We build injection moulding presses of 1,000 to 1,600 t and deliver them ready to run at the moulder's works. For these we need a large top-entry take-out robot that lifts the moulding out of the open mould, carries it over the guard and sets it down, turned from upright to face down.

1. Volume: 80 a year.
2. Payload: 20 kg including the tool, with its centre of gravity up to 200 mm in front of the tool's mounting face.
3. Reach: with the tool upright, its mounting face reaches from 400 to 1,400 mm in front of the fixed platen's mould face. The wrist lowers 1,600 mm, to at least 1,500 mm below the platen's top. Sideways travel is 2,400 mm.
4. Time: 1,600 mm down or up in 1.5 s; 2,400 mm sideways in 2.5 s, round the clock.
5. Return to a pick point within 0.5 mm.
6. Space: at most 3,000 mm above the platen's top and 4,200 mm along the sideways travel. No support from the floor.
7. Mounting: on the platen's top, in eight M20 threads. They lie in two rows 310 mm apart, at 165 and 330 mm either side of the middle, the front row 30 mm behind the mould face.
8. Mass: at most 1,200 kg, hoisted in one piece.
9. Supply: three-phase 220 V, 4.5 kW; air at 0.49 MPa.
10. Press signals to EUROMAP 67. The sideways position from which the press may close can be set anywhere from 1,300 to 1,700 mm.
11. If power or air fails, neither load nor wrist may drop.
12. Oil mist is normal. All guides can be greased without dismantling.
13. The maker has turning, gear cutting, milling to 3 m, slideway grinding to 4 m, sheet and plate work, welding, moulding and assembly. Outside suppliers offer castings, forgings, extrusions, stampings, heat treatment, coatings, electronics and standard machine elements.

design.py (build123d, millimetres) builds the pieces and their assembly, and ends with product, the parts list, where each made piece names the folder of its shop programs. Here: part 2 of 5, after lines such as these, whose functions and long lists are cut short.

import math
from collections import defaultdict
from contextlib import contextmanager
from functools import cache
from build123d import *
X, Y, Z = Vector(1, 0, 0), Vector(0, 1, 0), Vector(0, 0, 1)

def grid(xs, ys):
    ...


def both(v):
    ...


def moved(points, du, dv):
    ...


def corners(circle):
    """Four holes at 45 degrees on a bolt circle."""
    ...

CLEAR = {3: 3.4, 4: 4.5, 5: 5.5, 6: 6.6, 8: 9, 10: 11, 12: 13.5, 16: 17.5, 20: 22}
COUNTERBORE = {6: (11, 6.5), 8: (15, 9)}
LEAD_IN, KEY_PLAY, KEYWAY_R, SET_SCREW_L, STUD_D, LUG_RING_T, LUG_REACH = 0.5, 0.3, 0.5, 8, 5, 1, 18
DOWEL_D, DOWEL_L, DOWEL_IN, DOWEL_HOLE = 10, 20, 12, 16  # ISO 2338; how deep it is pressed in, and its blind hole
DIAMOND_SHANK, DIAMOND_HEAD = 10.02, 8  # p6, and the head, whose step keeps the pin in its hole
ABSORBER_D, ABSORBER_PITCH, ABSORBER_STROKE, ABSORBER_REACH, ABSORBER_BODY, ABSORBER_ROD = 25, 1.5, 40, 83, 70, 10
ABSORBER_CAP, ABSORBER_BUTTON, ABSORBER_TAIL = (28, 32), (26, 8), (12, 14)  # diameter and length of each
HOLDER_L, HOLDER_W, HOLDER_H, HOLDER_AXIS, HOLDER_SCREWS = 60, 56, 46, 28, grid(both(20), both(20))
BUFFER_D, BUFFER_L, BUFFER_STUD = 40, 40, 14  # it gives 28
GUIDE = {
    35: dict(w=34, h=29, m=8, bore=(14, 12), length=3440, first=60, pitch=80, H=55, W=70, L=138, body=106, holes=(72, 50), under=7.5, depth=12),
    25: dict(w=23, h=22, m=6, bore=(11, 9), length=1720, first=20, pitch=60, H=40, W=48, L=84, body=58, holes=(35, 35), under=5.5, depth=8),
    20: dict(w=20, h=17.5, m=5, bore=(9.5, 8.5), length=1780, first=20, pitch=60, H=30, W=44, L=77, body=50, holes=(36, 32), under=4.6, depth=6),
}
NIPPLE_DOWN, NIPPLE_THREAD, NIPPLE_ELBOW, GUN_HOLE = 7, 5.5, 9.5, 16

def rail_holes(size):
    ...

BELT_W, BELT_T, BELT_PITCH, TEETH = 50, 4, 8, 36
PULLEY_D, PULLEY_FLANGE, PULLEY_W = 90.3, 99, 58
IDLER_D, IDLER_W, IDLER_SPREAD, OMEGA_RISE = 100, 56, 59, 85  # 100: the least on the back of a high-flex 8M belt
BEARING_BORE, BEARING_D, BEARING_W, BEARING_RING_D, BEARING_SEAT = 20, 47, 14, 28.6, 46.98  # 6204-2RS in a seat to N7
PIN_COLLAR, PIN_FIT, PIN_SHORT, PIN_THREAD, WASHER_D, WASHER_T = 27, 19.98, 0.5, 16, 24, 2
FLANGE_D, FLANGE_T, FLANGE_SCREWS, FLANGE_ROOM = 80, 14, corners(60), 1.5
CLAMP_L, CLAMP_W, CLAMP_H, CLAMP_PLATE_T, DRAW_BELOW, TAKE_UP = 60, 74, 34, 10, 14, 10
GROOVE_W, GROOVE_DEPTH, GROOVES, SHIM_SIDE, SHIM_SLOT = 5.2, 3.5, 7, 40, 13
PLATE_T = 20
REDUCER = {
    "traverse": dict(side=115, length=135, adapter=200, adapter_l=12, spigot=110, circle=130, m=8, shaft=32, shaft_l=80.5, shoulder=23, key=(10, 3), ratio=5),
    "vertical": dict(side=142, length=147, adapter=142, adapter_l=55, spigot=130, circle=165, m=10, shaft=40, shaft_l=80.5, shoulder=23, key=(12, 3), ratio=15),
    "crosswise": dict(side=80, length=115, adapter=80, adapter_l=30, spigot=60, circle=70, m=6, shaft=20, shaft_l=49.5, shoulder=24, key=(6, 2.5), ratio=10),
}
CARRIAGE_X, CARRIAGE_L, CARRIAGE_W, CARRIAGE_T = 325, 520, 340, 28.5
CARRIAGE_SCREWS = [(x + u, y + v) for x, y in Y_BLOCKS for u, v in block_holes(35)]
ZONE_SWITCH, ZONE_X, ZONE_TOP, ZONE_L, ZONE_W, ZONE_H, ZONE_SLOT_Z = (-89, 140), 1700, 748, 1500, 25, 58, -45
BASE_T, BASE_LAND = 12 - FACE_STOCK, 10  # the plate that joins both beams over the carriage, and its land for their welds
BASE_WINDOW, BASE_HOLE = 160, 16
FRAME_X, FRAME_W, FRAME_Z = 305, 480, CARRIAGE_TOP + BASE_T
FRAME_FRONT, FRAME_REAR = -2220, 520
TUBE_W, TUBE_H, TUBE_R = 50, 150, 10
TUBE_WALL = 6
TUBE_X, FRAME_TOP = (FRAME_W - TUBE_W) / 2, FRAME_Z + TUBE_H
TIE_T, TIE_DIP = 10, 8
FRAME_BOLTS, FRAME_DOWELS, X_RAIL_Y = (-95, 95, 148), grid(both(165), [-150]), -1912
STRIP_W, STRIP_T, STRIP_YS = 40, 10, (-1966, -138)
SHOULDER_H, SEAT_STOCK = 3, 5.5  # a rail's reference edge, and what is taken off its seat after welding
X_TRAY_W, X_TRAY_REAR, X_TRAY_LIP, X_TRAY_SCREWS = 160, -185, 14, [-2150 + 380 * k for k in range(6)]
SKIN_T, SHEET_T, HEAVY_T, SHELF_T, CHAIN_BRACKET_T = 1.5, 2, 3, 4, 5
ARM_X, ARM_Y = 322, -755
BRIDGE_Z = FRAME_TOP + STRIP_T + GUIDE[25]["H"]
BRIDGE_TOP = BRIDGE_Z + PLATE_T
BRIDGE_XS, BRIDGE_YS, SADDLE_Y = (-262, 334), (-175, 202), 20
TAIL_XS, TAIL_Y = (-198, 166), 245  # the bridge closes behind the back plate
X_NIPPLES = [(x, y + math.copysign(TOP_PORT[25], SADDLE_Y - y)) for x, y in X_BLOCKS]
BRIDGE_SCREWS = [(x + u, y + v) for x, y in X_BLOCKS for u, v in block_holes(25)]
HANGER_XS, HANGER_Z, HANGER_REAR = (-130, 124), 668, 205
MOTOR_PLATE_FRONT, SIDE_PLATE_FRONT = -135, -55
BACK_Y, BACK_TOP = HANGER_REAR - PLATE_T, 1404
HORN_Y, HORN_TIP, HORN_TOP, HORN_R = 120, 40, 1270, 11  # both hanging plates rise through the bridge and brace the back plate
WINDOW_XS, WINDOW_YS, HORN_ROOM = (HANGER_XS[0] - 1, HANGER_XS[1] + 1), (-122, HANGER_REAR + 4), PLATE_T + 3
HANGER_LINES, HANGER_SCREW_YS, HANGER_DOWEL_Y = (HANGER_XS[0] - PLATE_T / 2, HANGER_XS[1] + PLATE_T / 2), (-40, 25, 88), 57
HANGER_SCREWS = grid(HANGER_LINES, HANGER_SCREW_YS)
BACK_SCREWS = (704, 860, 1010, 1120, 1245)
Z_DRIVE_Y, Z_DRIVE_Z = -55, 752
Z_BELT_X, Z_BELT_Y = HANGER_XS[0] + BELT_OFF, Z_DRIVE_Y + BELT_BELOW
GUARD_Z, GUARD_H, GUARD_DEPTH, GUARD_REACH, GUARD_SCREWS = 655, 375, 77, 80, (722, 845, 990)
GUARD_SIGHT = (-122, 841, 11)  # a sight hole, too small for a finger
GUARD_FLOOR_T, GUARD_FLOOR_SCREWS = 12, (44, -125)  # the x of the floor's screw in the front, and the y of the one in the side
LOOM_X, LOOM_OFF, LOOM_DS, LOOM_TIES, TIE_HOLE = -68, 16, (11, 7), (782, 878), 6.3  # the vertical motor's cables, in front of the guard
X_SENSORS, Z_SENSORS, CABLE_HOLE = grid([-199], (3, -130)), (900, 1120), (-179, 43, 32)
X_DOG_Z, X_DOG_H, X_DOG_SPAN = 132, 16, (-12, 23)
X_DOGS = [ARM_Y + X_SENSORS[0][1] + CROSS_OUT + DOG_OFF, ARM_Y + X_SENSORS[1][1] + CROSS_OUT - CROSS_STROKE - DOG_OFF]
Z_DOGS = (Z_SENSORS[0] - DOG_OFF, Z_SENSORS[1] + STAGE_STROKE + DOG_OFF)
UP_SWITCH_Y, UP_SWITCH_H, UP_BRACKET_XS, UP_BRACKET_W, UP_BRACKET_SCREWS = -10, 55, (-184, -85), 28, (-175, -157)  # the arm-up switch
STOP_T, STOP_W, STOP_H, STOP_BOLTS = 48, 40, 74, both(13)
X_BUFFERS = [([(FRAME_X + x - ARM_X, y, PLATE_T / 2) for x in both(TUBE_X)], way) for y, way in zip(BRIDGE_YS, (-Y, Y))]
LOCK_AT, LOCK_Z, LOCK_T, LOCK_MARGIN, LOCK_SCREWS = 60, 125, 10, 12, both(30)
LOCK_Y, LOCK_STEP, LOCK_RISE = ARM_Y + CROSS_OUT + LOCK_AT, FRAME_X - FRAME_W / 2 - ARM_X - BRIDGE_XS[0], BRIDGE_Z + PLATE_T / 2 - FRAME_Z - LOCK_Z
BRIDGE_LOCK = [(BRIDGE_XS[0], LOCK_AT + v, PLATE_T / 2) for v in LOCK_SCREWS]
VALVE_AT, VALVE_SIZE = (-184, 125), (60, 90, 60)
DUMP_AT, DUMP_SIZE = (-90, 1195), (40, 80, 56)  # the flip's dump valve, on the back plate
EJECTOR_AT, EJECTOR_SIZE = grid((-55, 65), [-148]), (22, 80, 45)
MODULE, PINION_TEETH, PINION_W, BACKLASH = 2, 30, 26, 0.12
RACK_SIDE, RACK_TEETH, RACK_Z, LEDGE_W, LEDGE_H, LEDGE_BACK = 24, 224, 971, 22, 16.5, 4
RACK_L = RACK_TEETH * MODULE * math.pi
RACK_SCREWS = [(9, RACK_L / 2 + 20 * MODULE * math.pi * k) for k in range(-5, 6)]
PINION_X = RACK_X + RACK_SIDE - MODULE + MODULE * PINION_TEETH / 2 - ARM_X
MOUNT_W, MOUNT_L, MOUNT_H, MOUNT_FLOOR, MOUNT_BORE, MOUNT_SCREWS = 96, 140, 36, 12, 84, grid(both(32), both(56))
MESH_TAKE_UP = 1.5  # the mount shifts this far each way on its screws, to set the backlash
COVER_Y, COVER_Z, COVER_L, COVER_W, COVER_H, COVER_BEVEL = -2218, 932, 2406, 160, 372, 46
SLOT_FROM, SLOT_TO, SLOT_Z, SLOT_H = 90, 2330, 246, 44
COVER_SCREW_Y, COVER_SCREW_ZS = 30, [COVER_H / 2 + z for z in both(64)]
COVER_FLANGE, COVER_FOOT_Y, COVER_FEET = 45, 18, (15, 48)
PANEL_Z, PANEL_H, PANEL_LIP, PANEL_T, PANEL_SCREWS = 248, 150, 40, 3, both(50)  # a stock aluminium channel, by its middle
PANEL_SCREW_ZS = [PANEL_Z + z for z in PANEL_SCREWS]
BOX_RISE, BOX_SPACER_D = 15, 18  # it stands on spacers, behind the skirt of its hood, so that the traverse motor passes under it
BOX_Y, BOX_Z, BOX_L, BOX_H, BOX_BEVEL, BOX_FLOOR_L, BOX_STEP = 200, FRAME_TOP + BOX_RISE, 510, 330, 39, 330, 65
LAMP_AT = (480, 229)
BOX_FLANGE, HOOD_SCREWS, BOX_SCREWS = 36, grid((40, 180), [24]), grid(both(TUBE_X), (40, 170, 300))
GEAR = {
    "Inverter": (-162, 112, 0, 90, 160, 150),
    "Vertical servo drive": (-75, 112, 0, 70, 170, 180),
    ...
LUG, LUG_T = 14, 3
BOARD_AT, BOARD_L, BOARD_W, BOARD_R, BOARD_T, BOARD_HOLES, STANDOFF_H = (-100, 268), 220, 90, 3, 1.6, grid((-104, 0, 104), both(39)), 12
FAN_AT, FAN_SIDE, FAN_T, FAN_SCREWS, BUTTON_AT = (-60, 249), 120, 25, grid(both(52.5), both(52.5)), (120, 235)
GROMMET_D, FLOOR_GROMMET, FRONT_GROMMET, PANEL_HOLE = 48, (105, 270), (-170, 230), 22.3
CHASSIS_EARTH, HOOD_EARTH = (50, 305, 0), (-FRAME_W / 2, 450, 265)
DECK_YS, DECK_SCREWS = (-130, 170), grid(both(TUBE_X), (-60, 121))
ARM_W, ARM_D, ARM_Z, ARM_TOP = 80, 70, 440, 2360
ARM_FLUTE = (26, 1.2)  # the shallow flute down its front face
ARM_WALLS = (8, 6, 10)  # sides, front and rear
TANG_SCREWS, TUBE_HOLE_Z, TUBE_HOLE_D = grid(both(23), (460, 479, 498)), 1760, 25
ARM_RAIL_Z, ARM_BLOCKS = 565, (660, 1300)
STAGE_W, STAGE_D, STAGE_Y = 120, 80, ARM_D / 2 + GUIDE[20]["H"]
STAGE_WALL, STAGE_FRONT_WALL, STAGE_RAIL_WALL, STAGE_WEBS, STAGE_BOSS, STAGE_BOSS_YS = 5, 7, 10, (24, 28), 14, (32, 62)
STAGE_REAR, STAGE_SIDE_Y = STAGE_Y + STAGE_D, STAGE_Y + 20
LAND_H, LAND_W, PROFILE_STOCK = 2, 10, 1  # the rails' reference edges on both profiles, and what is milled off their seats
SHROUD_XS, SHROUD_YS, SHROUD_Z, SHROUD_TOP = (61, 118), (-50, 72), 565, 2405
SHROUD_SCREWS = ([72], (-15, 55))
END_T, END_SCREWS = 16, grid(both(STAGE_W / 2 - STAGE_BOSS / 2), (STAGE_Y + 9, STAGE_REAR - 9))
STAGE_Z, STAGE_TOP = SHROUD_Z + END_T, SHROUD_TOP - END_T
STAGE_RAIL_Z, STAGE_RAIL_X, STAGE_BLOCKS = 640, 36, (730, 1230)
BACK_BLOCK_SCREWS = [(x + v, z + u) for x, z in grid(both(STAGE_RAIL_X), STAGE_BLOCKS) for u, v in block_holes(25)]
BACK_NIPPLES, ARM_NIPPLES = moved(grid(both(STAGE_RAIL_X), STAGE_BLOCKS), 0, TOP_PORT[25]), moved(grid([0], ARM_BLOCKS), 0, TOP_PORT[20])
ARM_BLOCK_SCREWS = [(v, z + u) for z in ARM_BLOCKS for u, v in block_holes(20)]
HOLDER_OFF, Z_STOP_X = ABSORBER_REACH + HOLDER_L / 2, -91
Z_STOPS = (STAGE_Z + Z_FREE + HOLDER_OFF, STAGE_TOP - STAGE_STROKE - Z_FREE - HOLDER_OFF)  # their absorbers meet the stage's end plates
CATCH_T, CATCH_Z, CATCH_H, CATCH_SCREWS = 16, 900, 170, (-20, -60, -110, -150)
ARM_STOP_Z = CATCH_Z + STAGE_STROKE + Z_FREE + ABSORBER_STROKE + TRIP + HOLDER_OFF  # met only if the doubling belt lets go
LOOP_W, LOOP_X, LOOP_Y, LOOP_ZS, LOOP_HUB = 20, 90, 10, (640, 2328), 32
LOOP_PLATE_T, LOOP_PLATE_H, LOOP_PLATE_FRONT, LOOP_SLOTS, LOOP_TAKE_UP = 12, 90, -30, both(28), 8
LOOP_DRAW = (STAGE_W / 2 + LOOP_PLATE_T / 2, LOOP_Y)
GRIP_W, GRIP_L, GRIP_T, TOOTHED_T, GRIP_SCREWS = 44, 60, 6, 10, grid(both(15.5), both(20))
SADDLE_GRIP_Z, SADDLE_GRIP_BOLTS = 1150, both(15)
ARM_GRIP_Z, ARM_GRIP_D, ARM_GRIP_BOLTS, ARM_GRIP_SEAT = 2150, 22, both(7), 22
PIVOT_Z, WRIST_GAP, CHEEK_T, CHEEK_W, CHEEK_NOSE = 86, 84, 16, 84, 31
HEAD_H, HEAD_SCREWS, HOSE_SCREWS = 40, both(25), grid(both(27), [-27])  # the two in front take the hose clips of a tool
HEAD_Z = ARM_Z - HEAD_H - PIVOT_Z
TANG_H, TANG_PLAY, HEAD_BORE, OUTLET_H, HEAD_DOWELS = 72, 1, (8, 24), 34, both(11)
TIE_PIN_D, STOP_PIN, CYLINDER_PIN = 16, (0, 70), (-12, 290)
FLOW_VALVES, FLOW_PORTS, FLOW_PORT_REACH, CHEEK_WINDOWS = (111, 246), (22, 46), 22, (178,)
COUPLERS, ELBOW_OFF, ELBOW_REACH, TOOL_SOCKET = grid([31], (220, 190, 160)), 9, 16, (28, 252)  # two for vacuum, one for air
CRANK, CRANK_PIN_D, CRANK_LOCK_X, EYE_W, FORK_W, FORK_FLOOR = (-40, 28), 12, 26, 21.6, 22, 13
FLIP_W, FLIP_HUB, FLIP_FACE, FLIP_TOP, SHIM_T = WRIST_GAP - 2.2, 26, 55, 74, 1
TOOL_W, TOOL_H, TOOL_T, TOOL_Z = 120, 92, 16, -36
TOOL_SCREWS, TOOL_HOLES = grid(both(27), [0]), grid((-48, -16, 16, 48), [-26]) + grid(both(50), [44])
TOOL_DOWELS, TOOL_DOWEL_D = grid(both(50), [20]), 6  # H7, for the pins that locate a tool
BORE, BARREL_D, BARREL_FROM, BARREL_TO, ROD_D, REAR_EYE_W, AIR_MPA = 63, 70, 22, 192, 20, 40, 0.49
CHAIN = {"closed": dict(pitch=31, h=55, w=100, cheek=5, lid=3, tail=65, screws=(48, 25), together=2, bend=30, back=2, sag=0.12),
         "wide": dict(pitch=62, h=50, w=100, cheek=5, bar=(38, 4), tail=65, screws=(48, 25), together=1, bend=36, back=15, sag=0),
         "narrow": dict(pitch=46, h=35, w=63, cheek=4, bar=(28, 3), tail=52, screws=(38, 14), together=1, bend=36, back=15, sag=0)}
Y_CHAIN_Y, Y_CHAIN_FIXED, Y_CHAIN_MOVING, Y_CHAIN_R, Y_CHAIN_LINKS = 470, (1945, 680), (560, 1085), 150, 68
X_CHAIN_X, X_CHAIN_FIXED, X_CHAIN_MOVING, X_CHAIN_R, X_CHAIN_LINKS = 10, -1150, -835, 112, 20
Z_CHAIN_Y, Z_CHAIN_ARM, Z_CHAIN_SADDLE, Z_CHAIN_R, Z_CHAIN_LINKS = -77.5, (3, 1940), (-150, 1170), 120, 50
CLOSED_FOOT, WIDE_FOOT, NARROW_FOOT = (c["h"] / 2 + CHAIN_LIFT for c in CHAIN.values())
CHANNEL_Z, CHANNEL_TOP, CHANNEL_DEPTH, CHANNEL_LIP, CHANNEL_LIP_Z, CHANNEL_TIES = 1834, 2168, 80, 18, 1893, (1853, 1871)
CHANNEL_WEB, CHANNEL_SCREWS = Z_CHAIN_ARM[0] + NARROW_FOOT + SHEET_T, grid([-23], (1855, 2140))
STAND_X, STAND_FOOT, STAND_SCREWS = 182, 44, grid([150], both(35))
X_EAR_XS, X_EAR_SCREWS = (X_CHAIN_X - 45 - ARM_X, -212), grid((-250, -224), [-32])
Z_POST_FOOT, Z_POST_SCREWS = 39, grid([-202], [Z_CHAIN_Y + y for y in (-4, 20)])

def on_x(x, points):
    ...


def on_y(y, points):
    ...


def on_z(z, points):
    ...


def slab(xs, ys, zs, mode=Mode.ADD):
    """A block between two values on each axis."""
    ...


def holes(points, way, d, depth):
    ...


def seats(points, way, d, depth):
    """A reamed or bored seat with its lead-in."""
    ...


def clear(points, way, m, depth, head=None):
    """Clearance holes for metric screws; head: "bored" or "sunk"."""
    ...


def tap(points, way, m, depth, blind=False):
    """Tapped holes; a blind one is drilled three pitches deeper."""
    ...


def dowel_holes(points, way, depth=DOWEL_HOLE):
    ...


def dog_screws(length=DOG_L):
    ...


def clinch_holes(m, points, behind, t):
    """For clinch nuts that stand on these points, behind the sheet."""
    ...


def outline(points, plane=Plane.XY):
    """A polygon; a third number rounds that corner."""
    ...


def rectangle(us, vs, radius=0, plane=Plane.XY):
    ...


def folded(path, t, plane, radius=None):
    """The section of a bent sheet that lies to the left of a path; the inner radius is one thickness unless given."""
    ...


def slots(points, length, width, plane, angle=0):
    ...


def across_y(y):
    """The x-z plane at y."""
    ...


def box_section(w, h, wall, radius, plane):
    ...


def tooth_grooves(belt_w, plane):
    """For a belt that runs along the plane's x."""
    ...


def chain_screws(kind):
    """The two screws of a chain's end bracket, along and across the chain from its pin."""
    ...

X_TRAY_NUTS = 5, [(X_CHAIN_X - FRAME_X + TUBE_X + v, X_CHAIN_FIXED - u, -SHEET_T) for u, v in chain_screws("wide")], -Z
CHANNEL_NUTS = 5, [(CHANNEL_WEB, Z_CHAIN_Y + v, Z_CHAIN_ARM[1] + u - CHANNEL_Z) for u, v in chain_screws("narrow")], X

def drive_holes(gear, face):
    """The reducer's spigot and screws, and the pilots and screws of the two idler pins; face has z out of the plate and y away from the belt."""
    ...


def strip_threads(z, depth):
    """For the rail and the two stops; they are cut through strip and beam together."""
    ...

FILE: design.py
@cache
def make_rail_strip():
    with BuildPart() as strip:
        extrude(rectangle(both(STRIP_W / 2), STRIP_YS), STRIP_T, dir=Z)
        slab((GUIDE[25]["w"] / 2, STRIP_W / 2), (X_RAIL_Y, X_RAIL_Y + GUIDE[25]["length"]), (STRIP_T, STRIP_T + SHOULDER_H))
        strip_threads(STRIP_T, STRIP_T)
    return strip.part


@cache
def make_crosswise_beam(near):
    with BuildPart() as beam:
        extrude(box_section(TUBE_W, TUBE_H, TUBE_WALL, TUBE_R, across_y(FRAME_FRONT)), FRAME_REAR - FRAME_FRONT, dir=Y)
        top = lambda ys: [(0, y, TUBE_H) for y in ys]
        clear([(0, y, 0) for y in FRAME_BOLTS], Z, 12, TUBE_WALL)
        holes(top(FRAME_BOLTS), -Z, 20, TUBE_WALL)  # the bolts and their key go in here
        strip_threads(TUBE_H, TUBE_WALL)
        tap(top([BOX_Y + y for x, y in BOX_SCREWS if x > 0]), -Z, 6, TUBE_WALL)
        tap(top([y for x, y in DECK_SCREWS if x > 0]), -Z, 5, TUBE_WALL)
        if near:
            feet = grid((COVER_Y + COVER_FOOT_Y, COVER_Y + COVER_L - COVER_FOOT_Y), [COVER_Z - FRAME_Z + z for z in COVER_FEET])
            tap(on_x(TUBE_W / 2, feet), -X, 6, TUBE_WALL)
        else:
            tap([(0, y, 0) for y in X_TRAY_SCREWS], Z, 5, TUBE_WALL)
            tap([(TUBE_W / 2, y + v, X_DOG_Z) for y in X_DOGS for v in dog_screws()], -X, 5, TUBE_WALL)
            tap([(-TUBE_W / 2, LOCK_Y + v, LOCK_Z) for v in LOCK_SCREWS], X, 8, TUBE_WALL)
    return beam.part


def make_near_beam():
    return make_crosswise_beam(True)


def make_far_beam():
    return make_crosswise_beam(False)


@cache
def make_frame_tie():
    with BuildPart() as tie:
        w, inner = FRAME_W / 2, FRAME_W / 2 - TUBE_W
        half = [(w, 0, 3), (w, TUBE_H, 3), (inner, TUBE_H), (inner - 20, TUBE_H - TIE_DIP)]
        extrude(outline(half + [(-u, *rest) for u, *rest in half[::-1]], Plane.XZ), TIE_T, dir=Y)
    return tie.part


@cache
def make_frame_base(stock=0):
    """Welded under both beams, it closes the frame and keeps their gauge. Its underside and its two pin holes are the datum of the rail seats."""
    with BuildPart() as base:
        top, t = Plane.XY.offset(BASE_T), BASE_T + stock
        extrude(rectangle(both(FRAME_W / 2 + BASE_LAND), both(CARRIAGE_W / 2), 15, top), t, dir=-Z)
        extrude(rectangle(both(FRAME_W / 2 - TUBE_W), both(BASE_WINDOW / 2), 10, top), t, dir=-Z, mode=Mode.SUBTRACT)
        clear(on_z(BASE_T, grid(both(TUBE_X), FRAME_BOLTS)), -Z, 12, t)
        under = moved([*CARRIAGE_SCREWS, ZONE_SWITCH], CARRIAGE_X - FRAME_X, 0)  # the blocks' screws and the switch come out through these
        holes([(x, y, BASE_T) for x, y in under if abs(x) < FRAME_W / 2 - TUBE_W and abs(y) > BASE_WINDOW / 2], -Z, BASE_HOLE, t)
        for spot, d in zip(on_z(-stock, FRAME_DOWELS), (DOWEL_D, DIAMOND_HEAD)):
            seats([spot], Z, d, t)
    return base.part


@cache
def make_tube_cap():
    """Closes a beam at the rear; between the caps the traverse motor draws its air and comes out."""
    with BuildPart() as cap:
        extrude(rectangle(both(TUBE_W / 2), (0, TUBE_H), TUBE_R, Plane.XZ), TIE_T, dir=Y)
    return cap.part


@cache
def make_rack_ledge():
    """Seat and shoulder are ground in one set-up with those of the rails; the pinion's tips pass 2 clear of its edge."""
    with BuildPart() as ledge:
        back, front = -LEDGE_BACK, LEDGE_W - LEDGE_BACK
        extrude(outline([(back, -LEDGE_H), (front, -LEDGE_H), (front, 0), (0, 0), (0, SHOULDER_H), (back, SHOULDER_H)], Plane.XZ), RACK_L, dir=Y)
        tap(on_z(0, RACK_SCREWS), -Z, 6, LEDGE_H)
    return ledge.part


@cache
def make_rack():
    """Bought, hardened and ground: module 2, 20 degrees; it begins and ends in the middle of a gap."""
    with BuildPart() as rack:
        line, pitch, lean = RACK_SIDE - MODULE, MODULE * math.pi, math.tan(math.radians(20))
        half = lambda x: pitch / 4 - (x - line) * lean
        root = line - 1.25 * MODULE
        tooth = [(root, -half(root)), (RACK_SIDE, -half(RACK_SIDE)), (RACK_SIDE, half(RACK_SIDE)), (root, half(root))]
        teeth = [(x, y + (k + 0.5) * pitch) for k in range(RACK_TEETH) for x, y in tooth]
        extrude(outline([(0, 0), (root, 0), *teeth, (root, RACK_L), (0, RACK_L)]), RACK_SIDE, dir=Z)
        chamfer(rack.edges().filter_by(Axis.Y).group_by(Axis.X)[0], 1)
        clear(on_z(RACK_SIDE, RACK_SCREWS), -Z, 6, RACK_SIDE, "bored")
    return rack.part


def keyway(gear, length, z=0):
    """A hub's bore and its keyway to DIN 6885."""
    wide, high = gear["key"]
    seats([(0, 0, z + length)], -Z, gear["shaft"], length)
    extrude(rectangle((0, gear["shaft"] / 2 + high + KEY_PLAY), both(wide / 2), KEYWAY_R, Plane.XY.offset(z)), length, dir=Z, mode=Mode.SUBTRACT)


@cache
def make_pinion():
    with BuildPart() as pinion:
        r, angle = MODULE * PINION_TEETH / 2, math.radians(20)
        base, root, tip = r * math.cos(angle), r - 1.25 * MODULE, r + MODULE
        involute = lambda a: math.tan(a) - a
        half = lambda s: (MODULE * math.pi / 2 - BACKLASH) / (2 * r) + involute(angle) - involute(math.acos(min(base / s, 1)))
        polar = lambda s, a: (s * math.cos(a), s * math.sin(a))
        with BuildSketch():
            with BuildLine():
                for k in range(PINION_TEETH):
                    middle, step = 2 * math.pi * k / PINION_TEETH, 2 * math.pi / PINION_TEETH
                    for side in both(1):
                        ThreePointArc(*[polar(s, middle + side * half(s)) for s in (base, r, tip)])
                        Line(polar(root, middle + side * half(root)), polar(base, middle + side * half(base)))
                    ThreePointArc(*[polar(tip, middle + a) for a in (-half(tip), 0, half(tip))])
                    ThreePointArc(*[polar(root, middle + a) for a in (half(root), step / 2, step - half(root))])
            make_face()
        extrude(amount=PINION_W)
        keyway(REDUCER["crosswise"], PINION_W)
    return pinion.part


@cache
def make_crosswise_tray():
    """Lies under the far beam; the origin is on that beam's axis."""
    with BuildPart() as tray:
        edge = TUBE_W / 2 - X_TRAY_W
        path = [(edge, X_TRAY_LIP - SHEET_T), (edge, -SHEET_T), (TUBE_W / 2 - TUBE_R, -SHEET_T)]
        extrude(folded(path, SHEET_T, across_y(FRAME_FRONT)), X_TRAY_REAR - FRAME_FRONT, dir=Y)
        clear([(0, y, 0) for y in X_TRAY_SCREWS], -Z, 5, SHEET_T)
        clinch_holes(*X_TRAY_NUTS, SHEET_T)
    return tray.part


def cover_section(inset=0.0):
    w, low, high, bevel = COVER_W - inset, inset, COVER_H - inset, COVER_BEVEL - inset * (2 - 2**0.5)
    return [(0, low), (w - bevel, low), (w, low + bevel), (w, high - bevel), (w - bevel, high), (0, high)]


@cache
def make_tall_cover():
    with BuildPart() as cover:
        extrude(folded(cover_section(), SKIN_T, Plane.XZ, 4), COVER_L, dir=Y)
        slot = rectangle((SLOT_FROM, SLOT_TO), (SLOT_Z, SLOT_Z + SLOT_H), 3, Plane.YZ.offset(COVER_W))
        extrude(slot, SKIN_T, dir=-X, mode=Mode.SUBTRACT)
        clear(on_x(COVER_W, grid((COVER_SCREW_Y, COVER_L - COVER_SCREW_Y), COVER_SCREW_ZS)), -X, 6, SKIN_T)
    return cover.part


COVER_NUTS = 6, on_x(COVER_W - SKIN_T - HEAVY_T, grid([COVER_SCREW_Y], COVER_SCREW_ZS)), -X
PANEL_NUTS = [(5, on_x(HEAVY_T, grid([COVER_SCREW_Y], zs)), X) for zs in (PANEL_SCREW_ZS, [COVER_H - z for z in PANEL_SCREW_ZS])]


@cache
def make_cover_end():
    """Symmetric about its mid-height, so that one piece serves both ends."""
    with BuildPart() as end:
        outer, bend, margin = COVER_W - SKIN_T, 2 * HEAVY_T, COVER_BEVEL + 14
        extrude(outline(cover_section(SKIN_T + 0.7), Plane.XZ), HEAVY_T, dir=Y)
        slab((0, bend), (0, HEAVY_T), (0, COVER_H), Mode.SUBTRACT)
        slab((outer - bend, COVER_W), (0, HEAVY_T), (0, COVER_H), Mode.SUBTRACT)
        extrude(folded([(0, COVER_FLANGE), (0, 0), (3 * bend, 0)], HEAVY_T, Plane.XY.offset(6)), COVER_H - 12, dir=Z)
        extrude(folded([(outer - 3 * bend, 0), (outer, 0), (outer, COVER_FLANGE)], HEAVY_T, Plane.XY.offset(margin)), COVER_H - 2 * margin, dir=Z)
        clear(on_x(0, grid([COVER_FOOT_Y], [*COVER_FEET, *[COVER_H - z for z in COVER_FEET]])), X, 6, HEAVY_T)
        for nuts in (COVER_NUTS, *PANEL_NUTS):
            clinch_holes(*nuts, HEAVY_T)
    return end.part


@cache
def make_cover_panel():
    """Closes the inner side of the tall cover above the saddle; the channel's flanges keep it from swaying."""
    with BuildPart() as panel:
        with BuildSketch(Plane.XZ):
            Rectangle(PANEL_LIP, PANEL_H, align=(Align.MIN, Align.CENTER))
            with Locations((PANEL_T, 0)):
                Rectangle(PANEL_LIP, PANEL_H - 2 * PANEL_T, align=(Align.MIN, Align.CENTER), mode=Mode.SUBTRACT)
        extrude(amount=COVER_L, dir=Y)
        clear(on_x(0, grid((COVER_SCREW_Y, COVER_L - COVER_SCREW_Y), PANEL_SCREWS)), X, 5, PANEL_T)
    return panel.part


@cache
def make_stop_block():
    """A buffer of the saddle meets its face; its screws stand one behind the other, against tipping."""
    with BuildPart() as block:
        extrude(rectangle(both(STOP_T / 2), both(STOP_W / 2)), STOP_H, dir=Z)
        clear(on_z(STOP_H, grid(STOP_BOLTS, [0])), -Z, 8, STOP_H, "sunk")
    return block.part


@cache
def make_transport_lock():
    """Its thick land lies on the far beam's outer face, x = 0; for hoisting, its tongue stands up against the bridge's edge."""
    with BuildPart() as lock:
        m, top = LOCK_MARGIN, LOCK_RISE + LOCK_MARGIN
        shape = [(0, -m), (0, m), (-LOCK_STEP, m), (-LOCK_STEP, top), (-LOCK_T, top), (-LOCK_T, -m)]
        extrude(outline(shape, Plane.XZ), LOCK_SCREWS[1] + m, both=True)
        clear(on_x(-LOCK_T, grid(LOCK_SCREWS, (0, LOCK_RISE))), X, 8, LOCK_T)
    return lock.part


# ======================================================================================================================
# Control box

def box_arch(inset=0.0):
    w, top, bevel = FRAME_W / 2 - inset, BOX_H - inset, BOX_BEVEL - inset * (2 - 2**0.5)
    return [(w, 1 - BOX_RISE), (w, top - bevel), (w - bevel, top), (bevel - w, top), (-w, top - bevel), (-w, 1 - BOX_RISE)]


def lug_holes(depth):
    return grid([0], both(depth / 2 + LUG / 2))


CHASSIS_NUTS = [(4, [p for x, y, z, _, depth, _ in GEAR.values() for p in on_z(z, moved(lug_holes(depth), x, y))], -Z),
                (5, on_z(0, moved(STAND_SCREWS, 0, Y_CHAIN_Y - BOX_Y)), -Z), (4, on_y(BOX_L, moved(FAN_SCREWS, *FAN_AT)), Y),
                *[(5, on_x(s * (FRAME_W / 2 - SKIN_T - HEAVY_T), HOOD_SCREWS), -s * X) for s in both(1)]]


@cache
def make_box_chassis():
    """Front wall, floor, ledge and rear wall in one blank, with two flanges for the hood."""
    with BuildPart() as chassis:
        t, side = HEAVY_T, FRAME_W / 2 - SKIN_T
        path = [(0, BOX_H), (0, 0), (BOX_FLOOR_L, 0), (BOX_FLOOR_L, BOX_STEP), (BOX_L, BOX_STEP), (BOX_L, BOX_H)]
        extrude(folded(path, t, Plane.YZ), FRAME_W / 2, both=True)
        arch = box_arch(SKIN_T + 0.7)
        extrude(outline(arch, Plane.XZ), BOX_L, dir=Y, mode=Mode.INTERSECT)
        for s in both(1):
            slab((s * (side - 2 * t), s * FRAME_W), (0, BOX_FLOOR_L), (0, 2 * t), Mode.SUBTRACT)
            flange = [(s * (side - 6 * t), 0), (s * side, 0), (s * side, BOX_FLANGE)][::s]
            extrude(folded(flange, t, across_y(4 * t)), BOX_FLOOR_L - 8 * t, dir=Y)
        clear(on_z(t, BOX_SCREWS), -Z, 6, t)
        for nuts in CHASSIS_NUTS:
            clinch_holes(*nuts, t)
        holes([CHASSIS_EARTH], Z, STUD_D, t)
        holes(on_z(t, moved(BOARD_HOLES, *BOARD_AT)), -Z, 4.2, t)
        holes(on_z(t, [FLOOR_GROMMET]), -Z, GROMMET_D, t)
        holes(on_y(0, [FRONT_GROMMET]), Y, GROMMET_D, t)
        holes(on_y(BOX_L, [BUTTON_AT]), -Y, PANEL_HOLE, t)
        grille = moved(grid([0], range(-42, 43, 12)), *FAN_AT)
        extrude(slots(grille, 88, 7, across_y(BOX_L)), t, dir=-Y, mode=Mode.SUBTRACT)
        extrude(slots(grid((-60, 60), range(60, 133, 12)), 88, 7, Plane.XZ), t, dir=Y, mode=Mode.SUBTRACT)
    return chassis.part


@cache
def make_box_hood():
    with BuildPart() as hood:
        extrude(folded(box_arch(), SKIN_T, Plane.XZ, 2), BOX_L, dir=Y)
        slab(both(FRAME_W), (BOX_FLOOR_L, BOX_L), (-BOX_RISE, BOX_STEP), Mode.SUBTRACT)
        chain, half = Y_CHAIN_Y - BOX_Y, CHAIN["closed"]["w"] / 2 + 2
        slab((0, FRAME_W), (chain - half, BOX_FLOOR_L), (-BOX_RISE, BOX_STEP), Mode.SUBTRACT)
        slab((0, FRAME_W), (chain - half, chain + half), (0, Y_CHAIN_MOVING[1] - BOX_Z + CLOSED_FOOT), Mode.SUBTRACT)
        for s in both(1):
            clear(on_x(s * FRAME_W / 2, HOOD_SCREWS), -s * X, 5, SKIN_T)
        holes(on_x(FRAME_W / 2, [LAMP_AT]), -X, PANEL_HOLE, SKIN_T)
        holes([HOOD_EARTH], X, STUD_D, SKIN_T)
    return hood.part


@cache
def make_drive_deck():
    """Guards the traverse pulley from above."""
    with BuildPart() as deck:
        extrude(rectangle(both(FRAME_W / 2 - 4), DECK_YS, 4), SHEET_T, dir=Z)
        clear(on_z(SHEET_T, DECK_SCREWS), -Z, 5, SHEET_T)
    return deck.part


@cache
def make_chain_stand():
    """Carries the moving end of the traverse chain inside the box."""
    with BuildPart() as stand:
        t, high = CHAIN_BRACKET_T, Y_CHAIN_MOVING[1] - CLOSED_FOOT - BOX_Z - HEAVY_T
        path = [(STAND_X - STAND_FOOT, 0), (STAND_X, 0), (STAND_X, high - t), (FRAME_W / 2 - 12, high - t)]
        extrude(folded(path, t, Plane.XZ), CHAIN["closed"]["w"] / 2 - 3, both=True)
        clear(on_z(t, STAND_SCREWS), -Z, 5, t)
        tap(on_z(high, moved(chain_screws("closed"), Y_CHAIN_MOVING[0] - FRAME_X, 0)), -Z, 5, t)
    return stand.part


@cache
def make_relay_board():
    with BuildPart() as board:
        extrude(rectangle(both(BOARD_L / 2), both(BOARD_W / 2), BOARD_R), BOARD_T, dir=Z)
        holes(on_z(0, BOARD_HOLES), Z, 3.2, BOARD_T)
    return board.part

# ======================================================================================================================
# Saddle

@cache
def make_bridge():
    with BuildPart() as bridge:
        (left, right), (front, rear), (a, b) = BRIDGE_XS, BRIDGE_YS, TAIL_XS
        tail = [(b, rear, 9), (b, TAIL_Y, 12), (a, TAIL_Y, 12), (a, rear, 9)]
        extrude(outline([(left, front, 8), (right, front, 12), (right, rear, 12), *tail, (left, rear, 8)]), PLATE_T, dir=Z)
        (left, right), (front, rear), horn = WINDOW_XS, WINDOW_YS, HORN_Y - HORN_R - 2
        flank = lambda x, s: [(x, front, 9), (x, horn, 3), (x + s * HORN_ROOM, horn, 9), (x + s * HORN_ROOM, rear, 9)]
        extrude(outline(flank(right, 1) + flank(left, -1)[::-1]), PLATE_T, dir=Z, mode=Mode.SUBTRACT)
        top = lambda points: on_z(PLATE_T, points)
        holes(top([(PINION_X, SADDLE_Y)]), -Z, MOUNT_BORE, PLATE_T)
        holes(top([CABLE_HOLE[:2]]), -Z, CABLE_HOLE[2], PLATE_T)
        clear(top(BRIDGE_SCREWS), -Z, 6, PLATE_T, "bored")
        tap(top(X_NIPPLES), -Z, 6, PLATE_T)
        clear(top(HANGER_SCREWS), -Z, 8, PLATE_T, "bored")
        for x, d in zip(HANGER_LINES, (DOWEL_D, DIAMOND_HEAD)):
            seats([(x, HANGER_DOWEL_Y, 0)], Z, d, PLATE_T)
        holes(top(moved(MOUNT_SCREWS, PINION_X, SADDLE_Y)), -Z, 8 + 2 * MESH_TAKE_UP, PLATE_T)
        for points, way in X_BUFFERS:
            tap(points, -way, 8, BUFFER_STUD + 2, blind=True)
        tap(BRIDGE_LOCK, X, 8, 22, blind=True)
        tap(top(X_SENSORS), -Z, 12, PLATE_T)  # M12 x 1
        tap(top(X_EAR_SCREWS + Z_POST_SCREWS + grid(UP_BRACKET_SCREWS, [UP_SWITCH_Y])), -Z, 5, PLATE_T)
        ejectors = [(x + v, y) for x, y in EJECTOR_AT for _, v in lug_holes(EJECTOR_SIZE[1])]
        tap(top(moved(lug_holes(VALVE_SIZE[1]), *VALVE_AT) + ejectors), -Z, 4, 10, blind=True)
    return bridge.part


def hanging_plate(front, x, lobe=()):
    """Dowelled and screwed up to the bridge, and screwed sideways to the back plate; x is its outer face."""
    outward, high, top = math.copysign(1, x) * X, BRIDGE_Z - HANGER_Z, HORN_TOP - HANGER_Z
    horn = [(HANGER_REAR, top), (HANGER_REAR - HORN_TIP, top, 10), (HORN_Y, high + PLATE_T + 10, 30), (HORN_Y, high, HORN_R)]
    extrude(outline([(front, 0), *lobe, (HANGER_REAR, 0), *horn, (front, high)], Plane.YZ), PLATE_T, dir=outward)
    tap([(x / 2, y, high) for y in HANGER_SCREW_YS], -Z, 8, 22, blind=True)
    dowel_holes([(x / 2, HANGER_DOWEL_Y, high)], -Z)
    clear([(x, BACK_Y + PLATE_T / 2, z - HANGER_Z) for z in BACK_SCREWS], -outward, 8, PLATE_T, "sunk")


@cache
def make_motor_plate():
    with BuildPart() as plate:
        y, r = Z_DRIVE_Y + OMEGA_RISE, FLANGE_D / 2
        low = Z_DRIVE_Z - IDLER_SPREAD - r - 2 - HANGER_Z  # a lobe carries the lower idler's flange
        hanging_plate(MOTOR_PLATE_FRONT, -PLATE_T, [(y - r + low, 0, 10), (y - r, low, 10), (y + r, low, 10), (y + r - low, 0, 10)])
        drive_holes(REDUCER["vertical"], Plane(origin=(0, Z_DRIVE_Y, Z_DRIVE_Z - HANGER_Z), x_dir=Z, z_dir=X))
        tap([(-PLATE_T / 2, MOTOR_PLATE_FRONT, z - HANGER_Z) for z in GUARD_SCREWS], Y, 5, 12, blind=True)
    return plate.part


@cache
def make_side_plate():
    with BuildPart() as plate:
        hanging_plate(SIDE_PLATE_FRONT, PLATE_T)
    return plate.part


@cache
def make_back_plate():
    """Carries the four blocks of the first stage."""
    with BuildPart() as plate:
        (left, right), top = HANGER_XS, BACK_TOP - HANGER_Z
        shape = [(left, 0), (right, 0), (right, HORN_TOP - HANGER_Z, 10), (-STAGE_RAIL_X, top, 10), (left, top, 10)]
        extrude(outline(shape, Plane.XZ), PLATE_T, dir=Y)
        rear = lambda points: on_y(PLATE_T, moved(points, 0, -HANGER_Z))
        clear(rear(BACK_BLOCK_SCREWS), -Y, 6, PLATE_T, "bored")
        tap(rear(BACK_NIPPLES), -Y, 6, PLATE_T)
        tap(rear(moved(lug_holes(DUMP_SIZE[1]), *DUMP_AT)), -Y, 4, 10, blind=True)
        clear(rear([(LOOP_X, SADDLE_GRIP_Z + z) for z in SADDLE_GRIP_BOLTS]), -Y, 8, PLATE_T)
        tap(rear([p for z in Z_STOPS for p in moved(HOLDER_SCREWS, Z_STOP_X, z)]), -Y, 8, PLATE_T)
        tap(rear(grid([0], Z_SENSORS)), -Y, 12, PLATE_T)  # M12 x 1
        for x, way in ((left, X), (right, -X)):
            tap([(x, PLATE_T / 2, z - HANGER_Z) for z in BACK_SCREWS], way, 8, 18, blind=True)
    return plate.part


@cache
def make_absorber_holder():
    """Stands on z = 0, with the absorber along x."""
    with BuildPart() as holder:
        extrude(rectangle(both(HOLDER_L / 2), both(HOLDER_W / 2), 3), HOLDER_H, dir=Z)
        clear(on_z(HOLDER_H, HOLDER_SCREWS), -Z, 8, HOLDER_H)
        tap([(HOLDER_L / 2, 0, HOLDER_AXIS)], -X, ABSORBER_D, HOLDER_L)  # M25 x 1.5
    return holder.part


@cache
def make_switch_bracket():
    """Holds the arm-up switch to a dog on the second stage itself."""
    with BuildPart() as bracket:
        t, (root, face) = CHAIN_BRACKET_T, UP_BRACKET_XS
        extrude(folded([(root, 0), (face, 0), (face, UP_SWITCH_H + 16)], t, Plane.XZ), UP_BRACKET_W / 2, both=True)
        clear(on_z(t, grid(UP_BRACKET_SCREWS, [0])), -Z, 5, t)
        tap([(face, 0, UP_SWITCH_H)], -X, 12, t)  # M12 x 1
    return bracket.part


GUARD_FLOOR_HEADS = [(Vector(GUARD_FLOOR_SCREWS[0], MOTOR_PLATE_FRONT - SHEET_T, GUARD_FLOOR_T / 2), -Y), (Vector(GUARD_REACH, GUARD_FLOOR_SCREWS[1], GUARD_FLOOR_T / 2), X)]


@cache
def make_belt_guard():
    with BuildPart() as guard:
        front = MOTOR_PLATE_FRONT - SHEET_T
        path = [(-PLATE_T, front), (GUARD_REACH, front), (GUARD_REACH, front + GUARD_DEPTH)]
        extrude(folded(path, SHEET_T, Plane.XY), GUARD_H, dir=Z)
        holes([(GUARD_REACH, Z_DRIVE_Y, Z_DRIVE_Z - GUARD_Z)], -X, PULLEY_FLANGE + 6, SHEET_T)
        holes([(GUARD_REACH, GUARD_SIGHT[0], GUARD_SIGHT[1] - GUARD_Z)], -X, GUARD_SIGHT[2], SHEET_T)
        clear([(-PLATE_T / 2, front, z - GUARD_Z) for z in GUARD_SCREWS], Y, 5, SHEET_T)
        holes([(LOOM_X - HANGER_XS[0], front, z - GUARD_Z) for z in LOOM_TIES], Y, TIE_HOLE, SHEET_T)
        for spot, out in GUARD_FLOOR_HEADS:
            clear([spot], -out, 5, SHEET_T)
    return guard.part


@cache
def make_guard_floor():
    """Shuts the guard under the pulley; its corner is rounded for the guard's bend."""
    with BuildPart() as floor:
        side, rear, corner = GUARD_REACH - SHEET_T, MOTOR_PLATE_FRONT - SHEET_T + GUARD_DEPTH, SHEET_T + 1
        extrude(outline([(1, MOTOR_PLATE_FRONT), (side, MOTOR_PLATE_FRONT, corner), (side, rear), (1, rear)]), GUARD_FLOOR_T, dir=Z)
        for spot, out in GUARD_FLOOR_HEADS:
            tap([spot - out * SHEET_T], -out, 5, 10, blind=True)
    return floor.part


@cache
def make_pinion_mount():
    """Hangs under the bridge and lowers the crosswise reducer to the rack."""
    with BuildPart() as mount:
        gear = REDUCER["crosswise"]
        extrude(rectangle(both(MOUNT_W / 2), both(MOUNT_L / 2), 8), MOUNT_H, dir=-Z)
        floor = MOUNT_FLOOR - MOUNT_H
        holes([(0, 0, 0)], -Z, MOUNT_BORE, -floor)
        seats([(0, 0, floor)], -Z, gear["spigot"], MOUNT_FLOOR)
        clear(on_z(floor, corners(gear["circle"])), -Z, gear["m"], MOUNT_FLOOR)
        tap(on_z(0, MOUNT_SCREWS), -Z, 8, 22, blind=True)
    return mount.part


@cache
def make_chain_ear():
    """Carries the moving end of the crosswise chain."""
    with BuildPart() as ear:
        t, middle = CHAIN_BRACKET_T, X_CHAIN_MOVING - ARM_Y + CHAIN["wide"]["screws"][0]
        extrude(rectangle(X_EAR_XS, (middle - 17, middle + 17), 4), t, dir=Z)
        clear(on_z(t, X_EAR_SCREWS), -Z, 5, t)
        tap([(X_CHAIN_X - ARM_X + v, middle, t) for _, v in chain_screws("wide")], -Z, 5, t)
    return ear.part


@cache
def make_chain_post():
    """Carries the fixed end of the vertical chain."""
    with BuildPart() as post:
        t, face, pin = CHAIN_BRACKET_T, Z_CHAIN_SADDLE[0] - NARROW_FOOT, Z_CHAIN_SADDLE[1] - BRIDGE_TOP
        path = [(face - Z_POST_FOOT, 0), (face, 0), (face, pin - 24)]
        extrude(folded(path, t, across_y(Z_CHAIN_Y)), CHAIN["narrow"]["w"] / 2, both=True)
        clear(on_z(t, Z_POST_SCREWS), -Z, 5, t)
        tap([(face, Z_CHAIN_Y + v, pin + u) for u, v in chain_screws("narrow")], -X, 5, t)
    return post.part


# ======================================================================================================================
# Telescopic arm

def stage_section():
    """Three cells: the webs stand under the rails and the blocks, and the corners take the screws."""
    side, boss, (inner, outer), (a, b) = STAGE_W / 2 - STAGE_WALL, STAGE_W / 2 - STAGE_BOSS, STAGE_WEBS, [STAGE_Y + y for y in STAGE_BOSS_YS]
    front, rear = STAGE_Y + STAGE_FRONT_WALL, STAGE_REAR - STAGE_RAIL_WALL
    cell = [(outer, front, 3), (boss, front, 3), (boss, a, 3), (side, a, 3), (side, b, 3), (boss, b, 3), (boss, rear, 3), (outer, rear, 3)]
    cells = [outline(cell), outline([(-x, *rest) for x, *rest in cell[::-1]]), rectangle(both(inner), (front, STAGE_REAR + LAND_H - 8), 2)]
    with BuildSketch() as sketch:
        with Locations((0, STAGE_Y + STAGE_D / 2)):
            Rectangle(STAGE_W, STAGE_D)
            fillet(sketch.vertices(), 1)
        with Locations((0, STAGE_REAR)):
            Rectangle(2 * STAGE_RAIL_X - GUIDE[25]["w"], 2 * LAND_H)
        add(cells, mode=Mode.SUBTRACT)
    return sketch.sketch


@cache
def make_first_stage():
    """Both rails lie against the land on its rear face."""
    with BuildPart() as stage:
        length, land = STAGE_TOP - STAGE_Z, STAGE_REAR + LAND_H
        extrude(stage_section(), length, dir=Z)
        at = lambda y, points: on_y(y, moved(points, 0, -STAGE_Z))
        tap(at(STAGE_REAR, grid(both(STAGE_RAIL_X), [STAGE_RAIL_Z + z for z in rail_holes(25)])), -Y, 6, STAGE_RAIL_WALL)
        tap(at(land, [(0, z + v) for z in Z_DOGS for v in dog_screws()]), -Y, 5, 8)
        clear(at(STAGE_Y, ARM_BLOCK_SCREWS), Y, 5, STAGE_FRONT_WALL)
        holes(at(land, ARM_BLOCK_SCREWS), -Y, 10, 8)  # the blocks' screws and their key go in here
        tap(at(STAGE_Y, ARM_NIPPLES), Y, 6, STAGE_FRONT_WALL)
        holes(at(land, ARM_NIPPLES), -Y, GUN_HOLE, 8)  # the grease gun goes in here, with the arm lowered
        side = [z + v for z in LOOP_ZS for v in LOOP_SLOTS] + [CATCH_Z + v for v in CATCH_SCREWS]
        tap([(STAGE_W / 2, STAGE_SIDE_Y, z - STAGE_Z) for z in side], -X, 8, STAGE_BOSS)
        tap(on_z(0, END_SCREWS), Z, 8, 21, blind=True)
        tap(on_z(length, END_SCREWS), -Z, 8, 21, blind=True)
    return stage.part


@cache
def make_catch_plate():
    """Stands out from the first stage, under the absorber that the second stage carries."""
    with BuildPart() as plate:
        nose, rear = -ABSORBER_CAP[0] / 2 - 4, STAGE_SIDE_Y + 18
        shape = [(nose, 0, 3), (nose, -30, 10), (STAGE_Y, -CATCH_H, 10), (rear, -CATCH_H, 6), (rear, 0, 6)]
        extrude(outline(shape, Plane.YZ), CATCH_T, dir=X)
        clear(on_x(CATCH_T, grid([STAGE_SIDE_Y], CATCH_SCREWS)), -X, 8, CATCH_T)
    return plate.part


ARM_HOLLOW = (both(ARM_W / 2 - ARM_WALLS[0]), (ARM_WALLS[1] - ARM_D / 2, ARM_D / 2 - ARM_WALLS[2]))
LOOP_RUNS = [LOOP_Y + y for y in both(PULLEY_D / 2)]  # the toothed side of the front and the rear run
ARM_GRIP_Y = LOOP_RUNS[0] + ARM_GRIP_D / 2 + 1
GRIP_FACE = Plane(origin=(0, 0, 0), x_dir=Z, z_dir=Y)


@cache
def make_second_stage():
    with BuildPart() as arm:
        with BuildSketch():
            RectangleRounded(ARM_W, ARM_D, 3)
            with Locations(((GUIDE[20]["w"] + LAND_W) / 2, ARM_D / 2)):  # the rail lies against this rib
                Rectangle(LAND_W, 2 * LAND_H)
            with Locations((0, -ARM_D / 2)):
                Trapezoid(*ARM_FLUTE, 45, align=(Align.CENTER, Align.MIN), mode=Mode.SUBTRACT)
        extrude(amount=ARM_TOP - ARM_Z)
        extrude(rectangle(*ARM_HOLLOW, 2), ARM_TOP - ARM_Z, dir=Z, mode=Mode.SUBTRACT)
        front = lambda points: on_y(-ARM_D / 2, moved(points, 0, -ARM_Z))
        clear(front(TANG_SCREWS), Y, 6, ARM_WALLS[1])
        holes(front([(0, TUBE_HOLE_Z)]), Y, TUBE_HOLE_D, ARM_WALLS[1])
        tap(front(CHANNEL_SCREWS), Y, 5, ARM_WALLS[1])
        tap([(0, ARM_D / 2, ARM_RAIL_Z + z - ARM_Z) for z in rail_holes(20)], -Y, 5, ARM_WALLS[2])
        tap([(ARM_W / 2, ARM_GRIP_Y, ARM_GRIP_Z + z - ARM_Z) for z in ARM_GRIP_BOLTS], -X, 6, ARM_WALLS[0])
        tap(on_x(ARM_W / 2, moved(HOLDER_SCREWS, 0, ARM_STOP_Z - ARM_Z)), -X, 8, ARM_WALLS[0])
        tap([(-ARM_W / 2, UP_SWITCH_Y, BRIDGE_TOP + UP_SWITCH_H + z - ARM_Z) for z in dog_screws()], X, 5, ARM_WALLS[0])
    return arm.part


@cache
def make_stage_end():
    """Closes the first stage, anchors the drive belt, meets an absorber and carries the arm cover. The belt's teeth pass clear of its ear."""
    with BuildPart() as end:
        ear, rear, side = Z_BELT_X - 22, STAGE_REAR + LAND_H, STAGE_W / 2
        belt, striker = Z_BELT_Y + BELT_T + GROOVE_DEPTH + 1, BACK_Y - HOLDER_AXIS + ABSORBER_CAP[0] / 2 + 2
        right, front = SHROUD_XS[1] - SKIN_T, SHROUD_YS[0] + SKIN_T
        shape = [(ear, belt, 4), (-side - 4, belt, 7), (-side - 2, STAGE_Y - 2, 4), (side - 4, STAGE_Y - 2, 10),
                 (side - 4, -5, 10), (side + 2, -20, 10), (side + 2, front, 2), (right, front, 4), (right, SHROUD_YS[1] - 2, 4), (side + 4, rear, 4),
                 (10 - side, rear, 10), (-side - 14, striker, 4), (ear, striker, 4)]
        extrude(outline(shape), END_T, dir=Z)
        clear(on_z(END_T, END_SCREWS), -Z, 8, END_T)
        clear(on_z(END_T, [LOOP_DRAW]), -Z, 6, END_T)
        clear([(Z_BELT_X, Z_BELT_Y + BELT_T + DRAW_BELOW, END_T)], -Z, 12, END_T)
        tap([(x, front, END_T / 2) for x in SHROUD_SCREWS[0]], Y, 5, 11, blind=True)
        tap([(right, y, END_T / 2) for y in SHROUD_SCREWS[1]], -X, 5, 11, blind=True)
    return end.part


@cache
def make_pulley_plate():
    """Carries a doubling pulley; a draw screw pulls it along its slots and holds the setting. The origin is on the pulley's axis."""
    with BuildPart() as plate:
        line = STAGE_SIDE_Y - LOOP_Y
        extrude(rectangle((LOOP_PLATE_FRONT, line + 20), both(LOOP_PLATE_H / 2), 6, Plane.YZ), LOOP_PLATE_T, dir=X)
        seats([(LOOP_PLATE_T, 0, 0)], -X, BEARING_BORE, LOOP_PLATE_T)
        extrude(slots(grid([line], LOOP_SLOTS), CLEAR[8] + LOOP_TAKE_UP, CLEAR[8], Plane.YZ, 90), LOOP_PLATE_T, dir=X, mode=Mode.SUBTRACT)
        for s in both(1):
            tap([(LOOP_PLATE_T / 2, 0, s * LOOP_PLATE_H / 2)], -s * Z, 6, 21, blind=True)
    return plate.part


@cache
def make_saddle_grip():
    """Reaches from the back plate to the rear run of the doubling belt."""
    with BuildPart() as grip:
        reach = BACK_Y - LOOP_RUNS[1] - BELT_T
        extrude(rectangle(both(GRIP_W / 2), both(GRIP_L / 2), plane=Plane.XZ), reach, dir=Y)
        tap(on_y(0, GRIP_SCREWS), Y, 5, 15, blind=True)
        tap([(0, reach, z) for z in SADDLE_GRIP_BOLTS], -Y, 8, 20, blind=True)
    return grip.part


@cache
def make_arm_grip():
    """Reaches from the second stage to the front run of the doubling belt."""
    with BuildPart() as grip:
        root, tip = ARM_W / 2 - LOOP_X, GRIP_W / 2
        extrude(rectangle((root, tip), both(GRIP_L / 2), plane=Plane.XZ), ARM_GRIP_D, dir=Y)
        extrude(tooth_grooves(LOOP_W, GRIP_FACE), GROOVE_DEPTH, dir=Y, mode=Mode.SUBTRACT)
        tap(on_y(0, GRIP_SCREWS), Y, 5, 15, blind=True)
        bolts = [(tip, ARM_GRIP_Y - LOOP_RUNS[0], z) for z in ARM_GRIP_BOLTS]
        clear(bolts, -X, 6, tip - root)
        holes(bolts, -X, COUNTERBORE[6][0], tip - root - ARM_GRIP_SEAT)
    return grip.part


@cache
def make_grip_plate():
    with BuildPart() as plate:
        extrude(rectangle(both(GRIP_W / 2 + 1), both(GRIP_L / 2), 3, Plane.XZ), GRIP_T, dir=-Y)
        clear(on_y(-GRIP_T, GRIP_SCREWS), Y, 5, GRIP_T, "sunk")
    return plate.part


@cache
def make_toothed_plate():
    """Takes the teeth of the rear run, opposite the saddle grip."""
    with BuildPart() as plate:
        extrude(rectangle(both(GRIP_W / 2 + 1), both(GRIP_L / 2), 3, Plane.XZ), TOOTHED_T, dir=-Y)
        extrude(tooth_grooves(LOOP_W, GRIP_FACE), GROOVE_DEPTH, dir=-Y, mode=Mode.SUBTRACT)
        clear(on_y(-TOOTHED_T, GRIP_SCREWS), Y, 5, TOOTHED_T, "sunk")
    return plate.part


SHROUD_SCREW_ZS = (END_T / 2, SHROUD_TOP - SHROUD_Z - END_T / 2)


@cache
def make_arm_cover():
    with BuildPart() as cover:
        (left, right), (front, rear) = SHROUD_XS, SHROUD_YS
        extrude(folded([(left, front), (right, front), (right, rear)], SKIN_T, Plane.XY, 2), SHROUD_TOP - SHROUD_Z, dir=Z)
        clear(on_y(front, grid(SHROUD_SCREWS[0], SHROUD_SCREW_ZS)), Y, 5, SKIN_T)
        clear(on_x(right, grid(SHROUD_SCREWS[1], SHROUD_SCREW_ZS)), -X, 5, SKIN_T)
    return cover.part


@cache
def make_chain_channel():
    """Takes the moving end of the vertical chain on the second stage."""
    with BuildPart() as channel:
        web, rear = CHANNEL_WEB, -ARM_D / 2
        front = rear - CHANNEL_DEPTH
        extrude(folded([(web - CHANNEL_LIP, front), (web, front), (web, rear), (-33, rear)], SHEET_T, Plane.XY), CHANNEL_TOP - CHANNEL_Z, dir=Z)
        slab((-ARM_W, ARM_W), (front, front + 2 * SHEET_T), (0, CHANNEL_LIP_Z - CHANNEL_Z), Mode.SUBTRACT)
        ties = [(Z_CHAIN_Y, z - CHANNEL_Z) for z in CHANNEL_TIES]
        extrude(slots(ties, 54, 5, Plane.YZ.offset(web)), SHEET_T, dir=-X, mode=Mode.SUBTRACT)
        clear(on_y(rear, moved(CHANNEL_SCREWS, 0, -CHANNEL_Z)), -Y, 5, SHEET_T)
        clinch_holes(*CHANNEL_NUTS, SHEET_T)
    return channel.part


# ======================================================================================================================
# Wrist

def head_outlet():
    middle, d = HEAD_BORE
    return slots([(0, middle + CHEEK_W / 4)], CHEEK_W / 2 + d, d, Plane.XY.offset(-HEAD_H), 90)


@cache
def make_wrist_head():
    """Its tang is screwed against the front wall of the second stage and is clear of the other three, which are as extruded; its shoulder
    meets the arm's end. The tubes come down through its bore and leave by the outlet at the rear."""
    with BuildPart() as head:
        extrude(rectangle(both(WRIST_GAP / 2), both(CHEEK_W / 2)), HEAD_H, dir=-Z)
        (left, right), (front, rear) = ARM_HOLLOW
        extrude(rectangle((left + TANG_PLAY, right - TANG_PLAY), (front, rear - TANG_PLAY), 4), TANG_H, dir=Z)
        chamfer(head.faces().sort_by(Axis.Z)[-1].edges(), 1)
        holes([(0, HEAD_BORE[0], TANG_H)], -Z, HEAD_BORE[1], TANG_H + HEAD_H)
        tap(on_y(front, moved(TANG_SCREWS, 0, -ARM_Z)), Y, 6, 13, blind=True)
        tap(on_y(-CHEEK_W / 2, HOSE_SCREWS), Y, 4, 9, blind=True)
        for s in both(1):
            tap([(s * WRIST_GAP / 2, y, -HEAD_H / 2) for y in HEAD_SCREWS], -s * X, 8, 17, blind=True)
            dowel_holes([(s * WRIST_GAP / 2, y, -HEAD_H / 2) for y in HEAD_DOWELS], -s * X)
        extrude(head_outlet(), OUTLET_H, dir=Z, mode=Mode.SUBTRACT)
    return head.part


@cache
def make_cheek(s):
    """s is 1 on the right and -1 on the left; x runs from the inner face."""
    with BuildPart() as cheek:
        w, top, out = CHEEK_W / 2, HEAD_Z + HEAD_H, s * CHEEK_T
        shape = [(-w, top, 3), (-w, -CHEEK_NOSE, 30), (CHEEK_NOSE - 2, -CHEEK_NOSE, 30), (w, STOP_PIN[1], 60), (w, top, 3)]
        extrude(outline(shape, Plane.YZ), CHEEK_T, dir=s * X)
        extrude(slots(grid([0], CHEEK_WINDOWS), 90, 40, Plane.YZ, 90), CHEEK_T, dir=s * X, mode=Mode.SUBTRACT)
        seats([(0, 0, 0)], s * X, BEARING_SEAT, BEARING_W)
        holes([(0, 0, 0)], s * X, BEARING_D - 7, CHEEK_T)
        clear(on_x(out, [STOP_PIN, CYLINDER_PIN] + grid(HEAD_SCREWS, [HEAD_Z + HEAD_H / 2])), -s * X, 8, CHEEK_T)
        for y, d in zip(HEAD_DOWELS, (DOWEL_D, DIAMOND_HEAD)):
            seats([(0, y, HEAD_Z + HEAD_H / 2)], s * X, d, DOWEL_L - DOWEL_IN + 3)
        if s > 0:
            tap(on_x(out, grid([0], FLOW_VALVES)), -X, 10, CHEEK_T)
        else:  # the tool's passages, each with an elbow inside and a coupler outside, and its socket
            tap(on_x(out, COUPLERS), X, 5, CHEEK_T)
            tap(on_x(out, [TOOL_SOCKET]), X, 12, CHEEK_T)  # M12 x 1
    return cheek.part


def make_right_cheek():
    return make_cheek(1)


def make_left_cheek():
    return make_cheek(-1)


@cache
def make_flip_block():
    """Its slanted back lies against the stop pin when the tool face is upright."""
    with BuildPart() as block:
        lean = math.radians(32)
        back = lambda z: (STOP_PIN[0] - TIE_PIN_D / 2 / math.cos(lean) + (STOP_PIN[1] - z) * math.tan(lean), z)
        shape = [(-FLIP_FACE, -FLIP_HUB + 6, 2), (-FLIP_FACE + 20, -FLIP_HUB, 10), (FLIP_HUB, -FLIP_HUB, 22), (FLIP_HUB, STOP_PIN[1] - (FLIP_HUB - back(STOP_PIN[1])[0]) / math.tan(lean), 20),
                 (*back(FLIP_TOP), 3), (-26, FLIP_TOP, 3), (-FLIP_FACE, TOOL_Z + TOOL_H, 2)]
        extrude(outline(shape, Plane.YZ), FLIP_W / 2, both=True)
        slab(both(FORK_W / 2), both(2 * FLIP_FACE), (FORK_FLOOR, FLIP_TOP), Mode.SUBTRACT)
        seats([(FLIP_W / 2, 0, 0)], -X, BEARING_BORE, FLIP_W)
        seats([(FLIP_W / 2, *CRANK)], -X, CRANK_PIN_D, FLIP_W)
        tap(on_y(-FLIP_FACE, TOOL_SCREWS), Y, 10, 22, blind=True)
        tap([(0, 0, -FLIP_HUB)], Z, 6, FLIP_HUB)
        tap([(CRANK_LOCK_X, -FLIP_FACE, CRANK[1])], Y, 6, FLIP_FACE + CRANK[0])
    return block.part


@cache
def make_tool_plate():
    with BuildPart() as plate:
        extrude(rectangle(both(TOOL_W / 2), (TOOL_Z, TOOL_Z + TOOL_H), 7, Plane.XZ), TOOL_T, dir=-Y)
        clear(on_y(-TOOL_T, TOOL_SCREWS), Y, 10, TOOL_T, "sunk")
        tap(on_y(-TOOL_T, TOOL_HOLES), Y, 8, TOOL_T)
        seats(on_y(-TOOL_T, TOOL_DOWELS), Y, TOOL_DOWEL_D, TOOL_T)
    return plate.part


PIVOT_D, JOURNAL_D, PIVOT_L = BEARING_BORE + 0.04, BEARING_BORE + 0.01, WRIST_GAP + 2 * BEARING_W + 2  # r6 in the flip block, k5 in the bearings


@cache
def make_wrist_pivot():
    with BuildPart() as pivot:
        Cylinder(JOURNAL_D / 2, PIVOT_L)
        chamfer(pivot.edges().filter_by(GeomType.CIRCLE), 1)
        Cylinder(PIVOT_D / 2, FLIP_W)
    return pivot.part


@cache
def make_tie_pin():
    """Spaces the cheeks; one carries the cylinder, the other stops the flip block."""
    with BuildPart() as pin:
        Cylinder(TIE_PIN_D / 2, WRIST_GAP)
        chamfer(pin.edges().filter_by(GeomType.CIRCLE), LEAD_IN)
        for s in both(1):
            tap([(0, 0, s * WRIST_GAP / 2)], -s * Z, 8, PIN_THREAD, blind=True)
    return pin.part


SLEEVE_L = (WRIST_GAP - REAR_EYE_W) / 2 - 0.2
PIN_SLEEVE = (TIE_PIN_D + 0.2, TIE_PIN_D + 6, SLEEVE_L)
